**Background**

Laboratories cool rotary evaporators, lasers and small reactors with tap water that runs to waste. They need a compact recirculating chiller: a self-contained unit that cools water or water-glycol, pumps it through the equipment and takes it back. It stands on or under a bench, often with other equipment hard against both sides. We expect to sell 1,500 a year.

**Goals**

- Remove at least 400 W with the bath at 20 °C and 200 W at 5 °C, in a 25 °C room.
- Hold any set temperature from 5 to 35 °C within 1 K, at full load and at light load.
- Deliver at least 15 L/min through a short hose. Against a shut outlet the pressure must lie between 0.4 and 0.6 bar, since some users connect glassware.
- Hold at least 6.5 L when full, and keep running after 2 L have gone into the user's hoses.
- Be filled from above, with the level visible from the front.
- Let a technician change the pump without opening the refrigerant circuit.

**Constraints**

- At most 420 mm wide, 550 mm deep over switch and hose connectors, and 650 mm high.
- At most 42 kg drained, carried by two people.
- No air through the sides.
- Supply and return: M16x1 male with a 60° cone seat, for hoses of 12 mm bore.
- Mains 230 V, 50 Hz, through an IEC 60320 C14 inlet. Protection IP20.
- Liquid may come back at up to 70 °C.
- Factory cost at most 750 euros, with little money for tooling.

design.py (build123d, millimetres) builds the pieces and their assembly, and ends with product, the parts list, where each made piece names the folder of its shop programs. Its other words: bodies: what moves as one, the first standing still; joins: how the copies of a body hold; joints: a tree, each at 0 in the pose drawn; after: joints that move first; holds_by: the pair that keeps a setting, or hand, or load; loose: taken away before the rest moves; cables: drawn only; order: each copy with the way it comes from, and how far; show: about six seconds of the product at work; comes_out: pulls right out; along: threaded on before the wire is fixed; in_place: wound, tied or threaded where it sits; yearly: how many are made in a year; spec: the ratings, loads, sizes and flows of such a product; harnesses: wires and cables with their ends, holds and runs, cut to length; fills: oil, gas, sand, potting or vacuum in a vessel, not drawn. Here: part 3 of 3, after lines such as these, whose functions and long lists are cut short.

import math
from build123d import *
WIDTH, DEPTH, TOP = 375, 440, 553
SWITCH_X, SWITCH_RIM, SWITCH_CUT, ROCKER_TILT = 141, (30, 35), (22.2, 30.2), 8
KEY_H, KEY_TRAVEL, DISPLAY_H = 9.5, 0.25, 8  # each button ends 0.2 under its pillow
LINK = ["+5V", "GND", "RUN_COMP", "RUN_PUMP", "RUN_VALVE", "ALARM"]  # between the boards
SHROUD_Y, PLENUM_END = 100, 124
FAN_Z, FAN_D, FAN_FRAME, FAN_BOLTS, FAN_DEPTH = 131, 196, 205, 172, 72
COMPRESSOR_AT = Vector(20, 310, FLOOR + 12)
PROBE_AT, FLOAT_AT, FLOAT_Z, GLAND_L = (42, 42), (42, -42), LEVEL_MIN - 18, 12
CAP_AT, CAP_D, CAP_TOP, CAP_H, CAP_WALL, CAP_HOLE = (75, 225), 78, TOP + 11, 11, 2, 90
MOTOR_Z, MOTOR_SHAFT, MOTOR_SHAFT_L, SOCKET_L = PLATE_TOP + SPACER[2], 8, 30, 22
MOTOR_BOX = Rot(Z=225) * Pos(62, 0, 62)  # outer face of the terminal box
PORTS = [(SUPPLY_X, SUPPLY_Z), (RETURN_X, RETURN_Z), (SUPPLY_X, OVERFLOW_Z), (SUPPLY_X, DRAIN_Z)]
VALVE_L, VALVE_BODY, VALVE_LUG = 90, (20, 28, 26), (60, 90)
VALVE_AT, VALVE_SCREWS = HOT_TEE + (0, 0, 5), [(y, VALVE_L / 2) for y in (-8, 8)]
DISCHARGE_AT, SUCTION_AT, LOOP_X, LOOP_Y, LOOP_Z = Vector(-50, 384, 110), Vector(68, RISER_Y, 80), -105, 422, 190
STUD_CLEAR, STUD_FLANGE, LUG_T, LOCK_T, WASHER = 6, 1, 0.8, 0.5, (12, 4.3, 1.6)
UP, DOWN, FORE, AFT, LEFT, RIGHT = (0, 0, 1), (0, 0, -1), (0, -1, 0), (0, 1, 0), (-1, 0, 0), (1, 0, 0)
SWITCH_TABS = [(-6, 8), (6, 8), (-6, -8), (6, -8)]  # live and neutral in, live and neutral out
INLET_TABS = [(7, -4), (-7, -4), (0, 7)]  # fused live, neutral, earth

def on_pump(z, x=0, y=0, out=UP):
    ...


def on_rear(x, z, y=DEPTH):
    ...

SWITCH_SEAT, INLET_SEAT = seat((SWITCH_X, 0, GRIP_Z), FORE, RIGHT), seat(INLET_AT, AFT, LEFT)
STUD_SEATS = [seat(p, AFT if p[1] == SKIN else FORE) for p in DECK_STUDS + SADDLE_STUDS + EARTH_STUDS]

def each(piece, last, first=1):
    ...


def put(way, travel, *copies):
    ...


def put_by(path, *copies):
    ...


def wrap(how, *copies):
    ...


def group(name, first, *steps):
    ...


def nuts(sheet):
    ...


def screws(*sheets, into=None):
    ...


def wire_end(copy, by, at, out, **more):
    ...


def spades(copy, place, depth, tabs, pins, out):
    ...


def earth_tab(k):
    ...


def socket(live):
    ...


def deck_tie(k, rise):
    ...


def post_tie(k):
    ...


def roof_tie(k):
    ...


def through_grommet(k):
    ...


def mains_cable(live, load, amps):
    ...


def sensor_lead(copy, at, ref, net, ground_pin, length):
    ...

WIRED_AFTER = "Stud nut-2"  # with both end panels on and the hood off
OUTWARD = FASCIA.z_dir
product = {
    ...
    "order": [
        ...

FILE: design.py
        group("tank", "Tank trough-1", put(FORE, 10, "Tank front-1"), put(AFT, 10, "Tank back-1"), put(FORE, 10, "Tank stub-1"), put(AFT, 10, *each("Tank stub", 3, 2)),
              put_by([(0, -50, 0), (0, 0, 160)], "Dip pipe-2"), put(UP, 170, "@lid"), put(UP, 140, "Lid foam-1"),
              *[put(way, 45, copy) for way, pads in ((DOWN, each("Floor foam", 2)), (LEFT, each("Side foam", 2)), (RIGHT, each("Side foam", 4, 3)),
                                                     (FORE, each("Front foam", 2)), (AFT, each("Back foam", 2))) for copy in pads]),
        put(UP, 40, "@tank"), *screws("Tank front-1", "Tank back-1"),
        put(UP, 15, "Cold tee-1"), put_by([(0, 0, 10), (0, 280, 0)], "Bypass line-1"), put_by([(0, 65, 0), (0, 0, 12), (0, 150, 0)], "Capillary-1"),
        put_by([(-12, 0, 0), (0, 60, 0)], "Suction line-1"), put(AFT, 280, "Discharge line-1"), put(UP, 15, "Accumulator-1"), put(UP, 15, "Suction bend-1"),
        *wrap("opened", "Suction sleeve-1"), *wrap("wound", "Accumulator lagging-1", "Inlet lagging-1"),
        *[{"put": [f"Pipe clip-{k}", f"Clip liner-{k}"], "in_place": "opened"} for k in (1, 2, 3)], *screws(*each("Pipe clip", 2)),
        put_by([(0, 20, 0), (-5, 0, 40)], "Spacer-1"), put_by([(0, 0, 40), (-60, 0, 0)], "Drier screw-1"), put(UP, 20, *each("Tie post", 2)),
        group("pump", "Pump plate-1", put(UP, 110, "Dip pipe-1"), *[{"put": [copy], "along": "Dip pipe-1"} for copy in ("Plate foam-1", "Supply sleeve-1")],
              put(DOWN, 20, "Temperature probe-1"), put(DOWN, 20, "Float switch-1", "Float-1"), put(UP, 15, *each("Sensor nut", 2)), put(UP, 15, *each("Spacer", 5, 2)),
              put(UP, 35, "Pump motor-1", "Motor shaft-1"), put(DOWN, 160, *each("Pump post", 4)), put(UP, 35, *each("Motor screw", 4)),
              group("shaft", "Pump shaft-1", put(UP, 20, "Shaft seal-1")), put(DOWN, 160, "@shaft"), put(RIGHT, 10, "Set screw-1"),
              put(DOWN, 20, "Hose-5"), put(DOWN, 60, "Hose clamp-12"), put(DOWN, 15, "Hose clamp-11"), put(DOWN, 40, "Volute-1"),
              *[put(DOWN, 30, copy) for copy in ("Impeller-1", "Impeller washer-1", "Impeller screw-1", "Pump cover-1")], put(DOWN, 30, *each("Cover screw", 4))),
        put(UP, 20, "Lid gasket-1"), put(UP, 20, *each("Plate shim", 4)), put(UP, 300, "@pump"), put(UP, 15, *each("Plate nut", 4)),
        put(UP, 20, "Power board-1"), put_by([(0, 0, 40), (0, -100, 0)], *each("Board screw", 9, 5)),
        put(AFT, 20, *each("Hose", 4)), put(AFT, 60, *each("Hose clamp", 4)), put(AFT, 15, *each("Hose clamp", 8, 5)),
        put(AFT, 70, *each("Hose sleeve", 4)),  # they are pushed back to pinch the outer clamps once the panel is on
        group("rear", "Rear panel-1", *nuts("Rear panel-1"), put(FORE, 10, "Grip channel-2", "Weld stud-6", *each("Earth tab", 2)),
              put(AFT, 40, "Grip-2", "Mains inlet-1", *each("Port", 4)), put(FORE, 35, *each("Port nut", 4), *each("Grip screw", 4, 3))),
        put(AFT, 40, "@rear"), *screws("Rear panel-1"),
        group("display", "Display board-1", put(OUTWARD, 10, "LED display-1"), *[put(OUTWARD, 10, f"Key switch-{k}", f"Key button-{k}") for k in (1, 2, 3)]),
        group("front", "Front panel-1", *nuts("Front panel-1"), put(OUTWARD, 10, *each("Standoff", 4)), put(AFT, 10, "Grip channel-1", *each("Weld stud", 5)), put(AFT, 10, "Drip roof-1"),
              put(-OUTWARD, 20, "@display"), put(-OUTWARD, 10, *each("Board screw", 4)), put(OUTWARD, 10, "Display filter-1"), put(OUTWARD, 10, "Keypad foil-1"),
              put(UP, 10, "Brow seal-1"), put(FORE, 30, "Grip-1"), put(AFT, 15, *each("Grip screw", 2)), put(FORE, 30, "Switch housing-1", "Switch rocker-1"),
              put(AFT, 30, "Sight tube-1"), put(AFT, 15, *each("Hose clamp", 10, 9)), put(AFT, 30, "Sight saddle-1"),
              put(AFT, 15, *each("Stud washer", 4, 3)), put(AFT, 15, *each("Stud nut", 4, 3))),
        put(FORE, 100, "@front"), *screws("Front panel-1"),
        *[put_by([(0, 9, 0), (0, 0, 30), (0, 30, 20), (280, 0, 0)], *each(piece, 2)) for piece in ("Stud washer", "Stud nut")],
        *[put_by([(0, 40, 0), (60, 0, 0)], copy) for copy in ("Earth lock washer-1", "Stud nut-5")],
        *[put_by([(0, -40, 0), (60, 0, 0)], copy) for copy in ("Earth lock washer-2", "Stud nut-6")],
        put(UP, 140, "Neck sleeve-1"), put(UP, 20, "Neck collar-1"),
        group("hood", "Hood-1", put(LEFT, 10, "Hood side-1"), put(DOWN, 10, "Earth tab-3")), put(UP, 550, "@hood"), *screws("Hood-1", "Hood side-1"),
        put(AFT, 10, *each("Hose barb", 3), "Drain plug-1"), put(AFT, 45, *each("Union nut", 4)), put(UP, 20, "Fill cap-1"),
    ],
    "harnesses": [
        {"name": "Mains", "after": WIRED_AFTER,
         "ends": {"inlet": spades("Mains inlet-1", INLET_SEAT, 32, INLET_TABS, ("L", "N", "PE"), FORE),
                  "switch": spades("Switch housing-1", SWITCH_SEAT, 26, SWITCH_TABS, ("L1", "N1", "L2", "N2"), AFT),
                  "rear": wire_end("Weld stud-6", "ring M4", (STUD_SEATS[5] * Pos(0, 0, STUD_FLANGE)).position, UP, row=FORE), "tab": earth_tab(0),
                  "front": wire_end("Weld stud-5", "ring M4", (STUD_SEATS[4] * Pos(0, 0, STUD_FLANGE)).position, LEFT, row=AFT), "L": socket("L")},
         "holds": {"y1": {"at": [142, 352, 452], "along": FORE}, "t1": post_tie(0), "t2": post_tie(1), "t3": roof_tie(0), "y2": {"at": [143, 72, 328], "along": DOWN}},
         "runs": [["inlet", 50, "y1", 57, "t1"], ["rear", 110, "y1"], ["tab", 95, "y1"], {"via": ["t1", 150, "t2", 145, [140, 95, 440], "t3", 39, "y2"], "cover": "sleeve"},
                  ["y2", 45, "switch"], ["y2", 85, "front"], ["y2", 100, "L"]],
         "wires": [["L_IN", "inlet.L", "switch.L1", "1 mm2 brown", 3], ["N_IN", "inlet.N", "switch.N1", "1 mm2 blue", 3],
                   ["L", "switch.L2", "L.1", "1 mm2 brown", 3], ["N", "switch.N2", "L.2", "1 mm2 blue", 3],
                   *[["PE", a, b, "1 mm2 green-yellow"] for a, b in (("inlet.PE", "rear.1"), ("tab.1", "front.1"), ("front.1", "L.3"))]]},  # the front ring is a 2.5 mm2 lug for both wires
        {"name": "Hood earth", "after": WIRED_AFTER,
         "ends": {"panel": earth_tab(1), "hood": earth_tab(2)},
         "runs": [["panel", 160, [130, 360, 490], "hood"]], "wires": [["PE", "panel.1", "hood.1", "1 mm2 green-yellow"]]},
        {"name": "Compressor and fan", "after": WIRED_AFTER,
         "ends": {"COMP": socket("COMP"), "compressor": wire_end("Compressor-1", "screw", COMPRESSOR_AT + (118, -35, 90), FORE, row=UP, pitch=4),
                  "FAN": socket("FAN"), "fan": wire_end("Fan housing-1", "lead", [FAN_D / 2 + 3, SHROUD_Y + FAN_DEPTH - 6, FAN_Z], RIGHT)},
         "holds": {"t": deck_tie(0, 5.5)},
         "runs": [["COMP", 155, [62, 40, 300], "t", 355, *through_grommet(1), "compressor"], ["FAN", 180, [45, 48, 305], "t", 292, *through_grommet(0), "fan"]],
         "cables": [mains_cable("COMP", "compressor", 2.2), mains_cable("FAN", "fan", 0.3)]},
        {"name": "Valve", "after": WIRED_AFTER,
         "ends": {"VALVE": socket("VALVE"), "coil": wire_end("Bypass valve-1", "lead", VALVE_AT + (-9, 42, VALVE_L / 2 + 18), UP)}, "holds": {"t": deck_tie(1, 3)},
         "runs": [["VALVE", 160, [-55, 40, 300], [-100, 48, 265], "t", 305, *through_grommet(2), "coil"]], "cables": [mains_cable("VALVE", "coil", 0.1)]},
        {"name": "Pump", "after": WIRED_AFTER,
         "ends": {"PUMP": socket("PUMP"), "motor": wire_end("Pump motor-1", "lead", (on_pump(MOTOR_Z) * MOTOR_BOX).position, MOTOR_BOX.x_axis.direction)}, "holds": {"t": roof_tie(1)},
         "runs": [["PUMP", 120, "t", 235, [-80, 95, 460], "motor"]], "cables": [mains_cable("PUMP", "motor", 0.4)]},
        {"name": "Link", "after": WIRED_AFTER,
         "ends": {"power": {"board": "Power board-1", "ref": "J6"}, "display": {"board": "Display board-1", "ref": "J1"}}, "holds": {"t": roof_tie(2)},
         "runs": [{"via": ["power", 110, "t", 115, "display"], "cover": "grey sleeve"}],
         "wires": [[net, f"power.{pin}", f"display.{pin}", f"AWG24 {colour}", 0.1]
                   for pin, (net, colour) in enumerate(zip(LINK, ("red", "black", "white", "grey", "violet", "orange")), 1)]},
        sensor_lead("Temperature probe-1", PROBE_AT, "J2", "PROBE", 2, 255), sensor_lead("Float switch-1", FLOAT_AT, "J3", "LEVEL", 3, 175),
    ],
    "show": [
        {"move": {"cap": 50}, "seconds": 0.8}, {"move": {"cap": 0}, "seconds": 0.8}, {"move": {"switch": 2 * ROCKER_TILT}, "seconds": 0.5}, {"light": True, "seconds": 0.5},
        *[{"move": {key: to}, "seconds": 0.2} for key in ("key 2", "key 3") for to in (KEY_TRAVEL, 0)],
        {"move": {"fan": 1440, "pump": 1440}, "seconds": 3, "steady": True},
    ],
    "fills": [{"in": "Tank trough-1", "of": "water", "litres": 7.5}],
    "spec": {
        "size": [WIDTH, None, CAP_TOP], "volts": 230, "watts": 460, "ip": 20, "range_c": [0, 40], "bar": 0.5, "rpm": 2800,  # width without screw heads; watts taken from the mains
        "mates": [["Port-1", "M16x1"], ["Port-2", "M16x1"]],
        "wetted": ["Tank trough-1", "Tank front-1", "Tank back-1", "Evaporator-1", "Volute-1", "Impeller-1", "Impeller washer-1", "Impeller screw-1", "Pump shaft-1",
                   "Pump cover-1", "Temperature probe-1", "Float switch-1", "Float-1", "Sight tube-1", "Drain plug-1", *each("Dip pipe", 2), *each("Tank stub", 3),
                   *each("Hose barb", 3), *each("Pump post", 4), *each("Cover screw", 4), *each("Hose", 5), *each("Port", 4)],
        "meets": ["water", "glycol"],
        "loads": [{"in": "Hose-1", "bar": 0.5}, {"in": "Hairpin-1", "bar": 20}, {"in": "Discharge line-1", "bar": 20}, {"in": "Evaporator-1", "bar": 20},
                  *[{"on": grip, "newtons": 824, "way": UP} for grip in each("Grip", 2)]],
        "flows": [
            {"of": "water", "bar": 0.5, "in": on_rear(*PORTS[1], DEPTH + 44).position, "out": on_rear(*PORTS[0], DEPTH + 44).position, "bore": 8},
            {"of": "refrigerant R134a", "bar": 11, "in": DISCHARGE_AT + (0, 3, 0), "out": SUCTION_AT - (3, 0, 0), "bore": 1},
        ],
    },
}
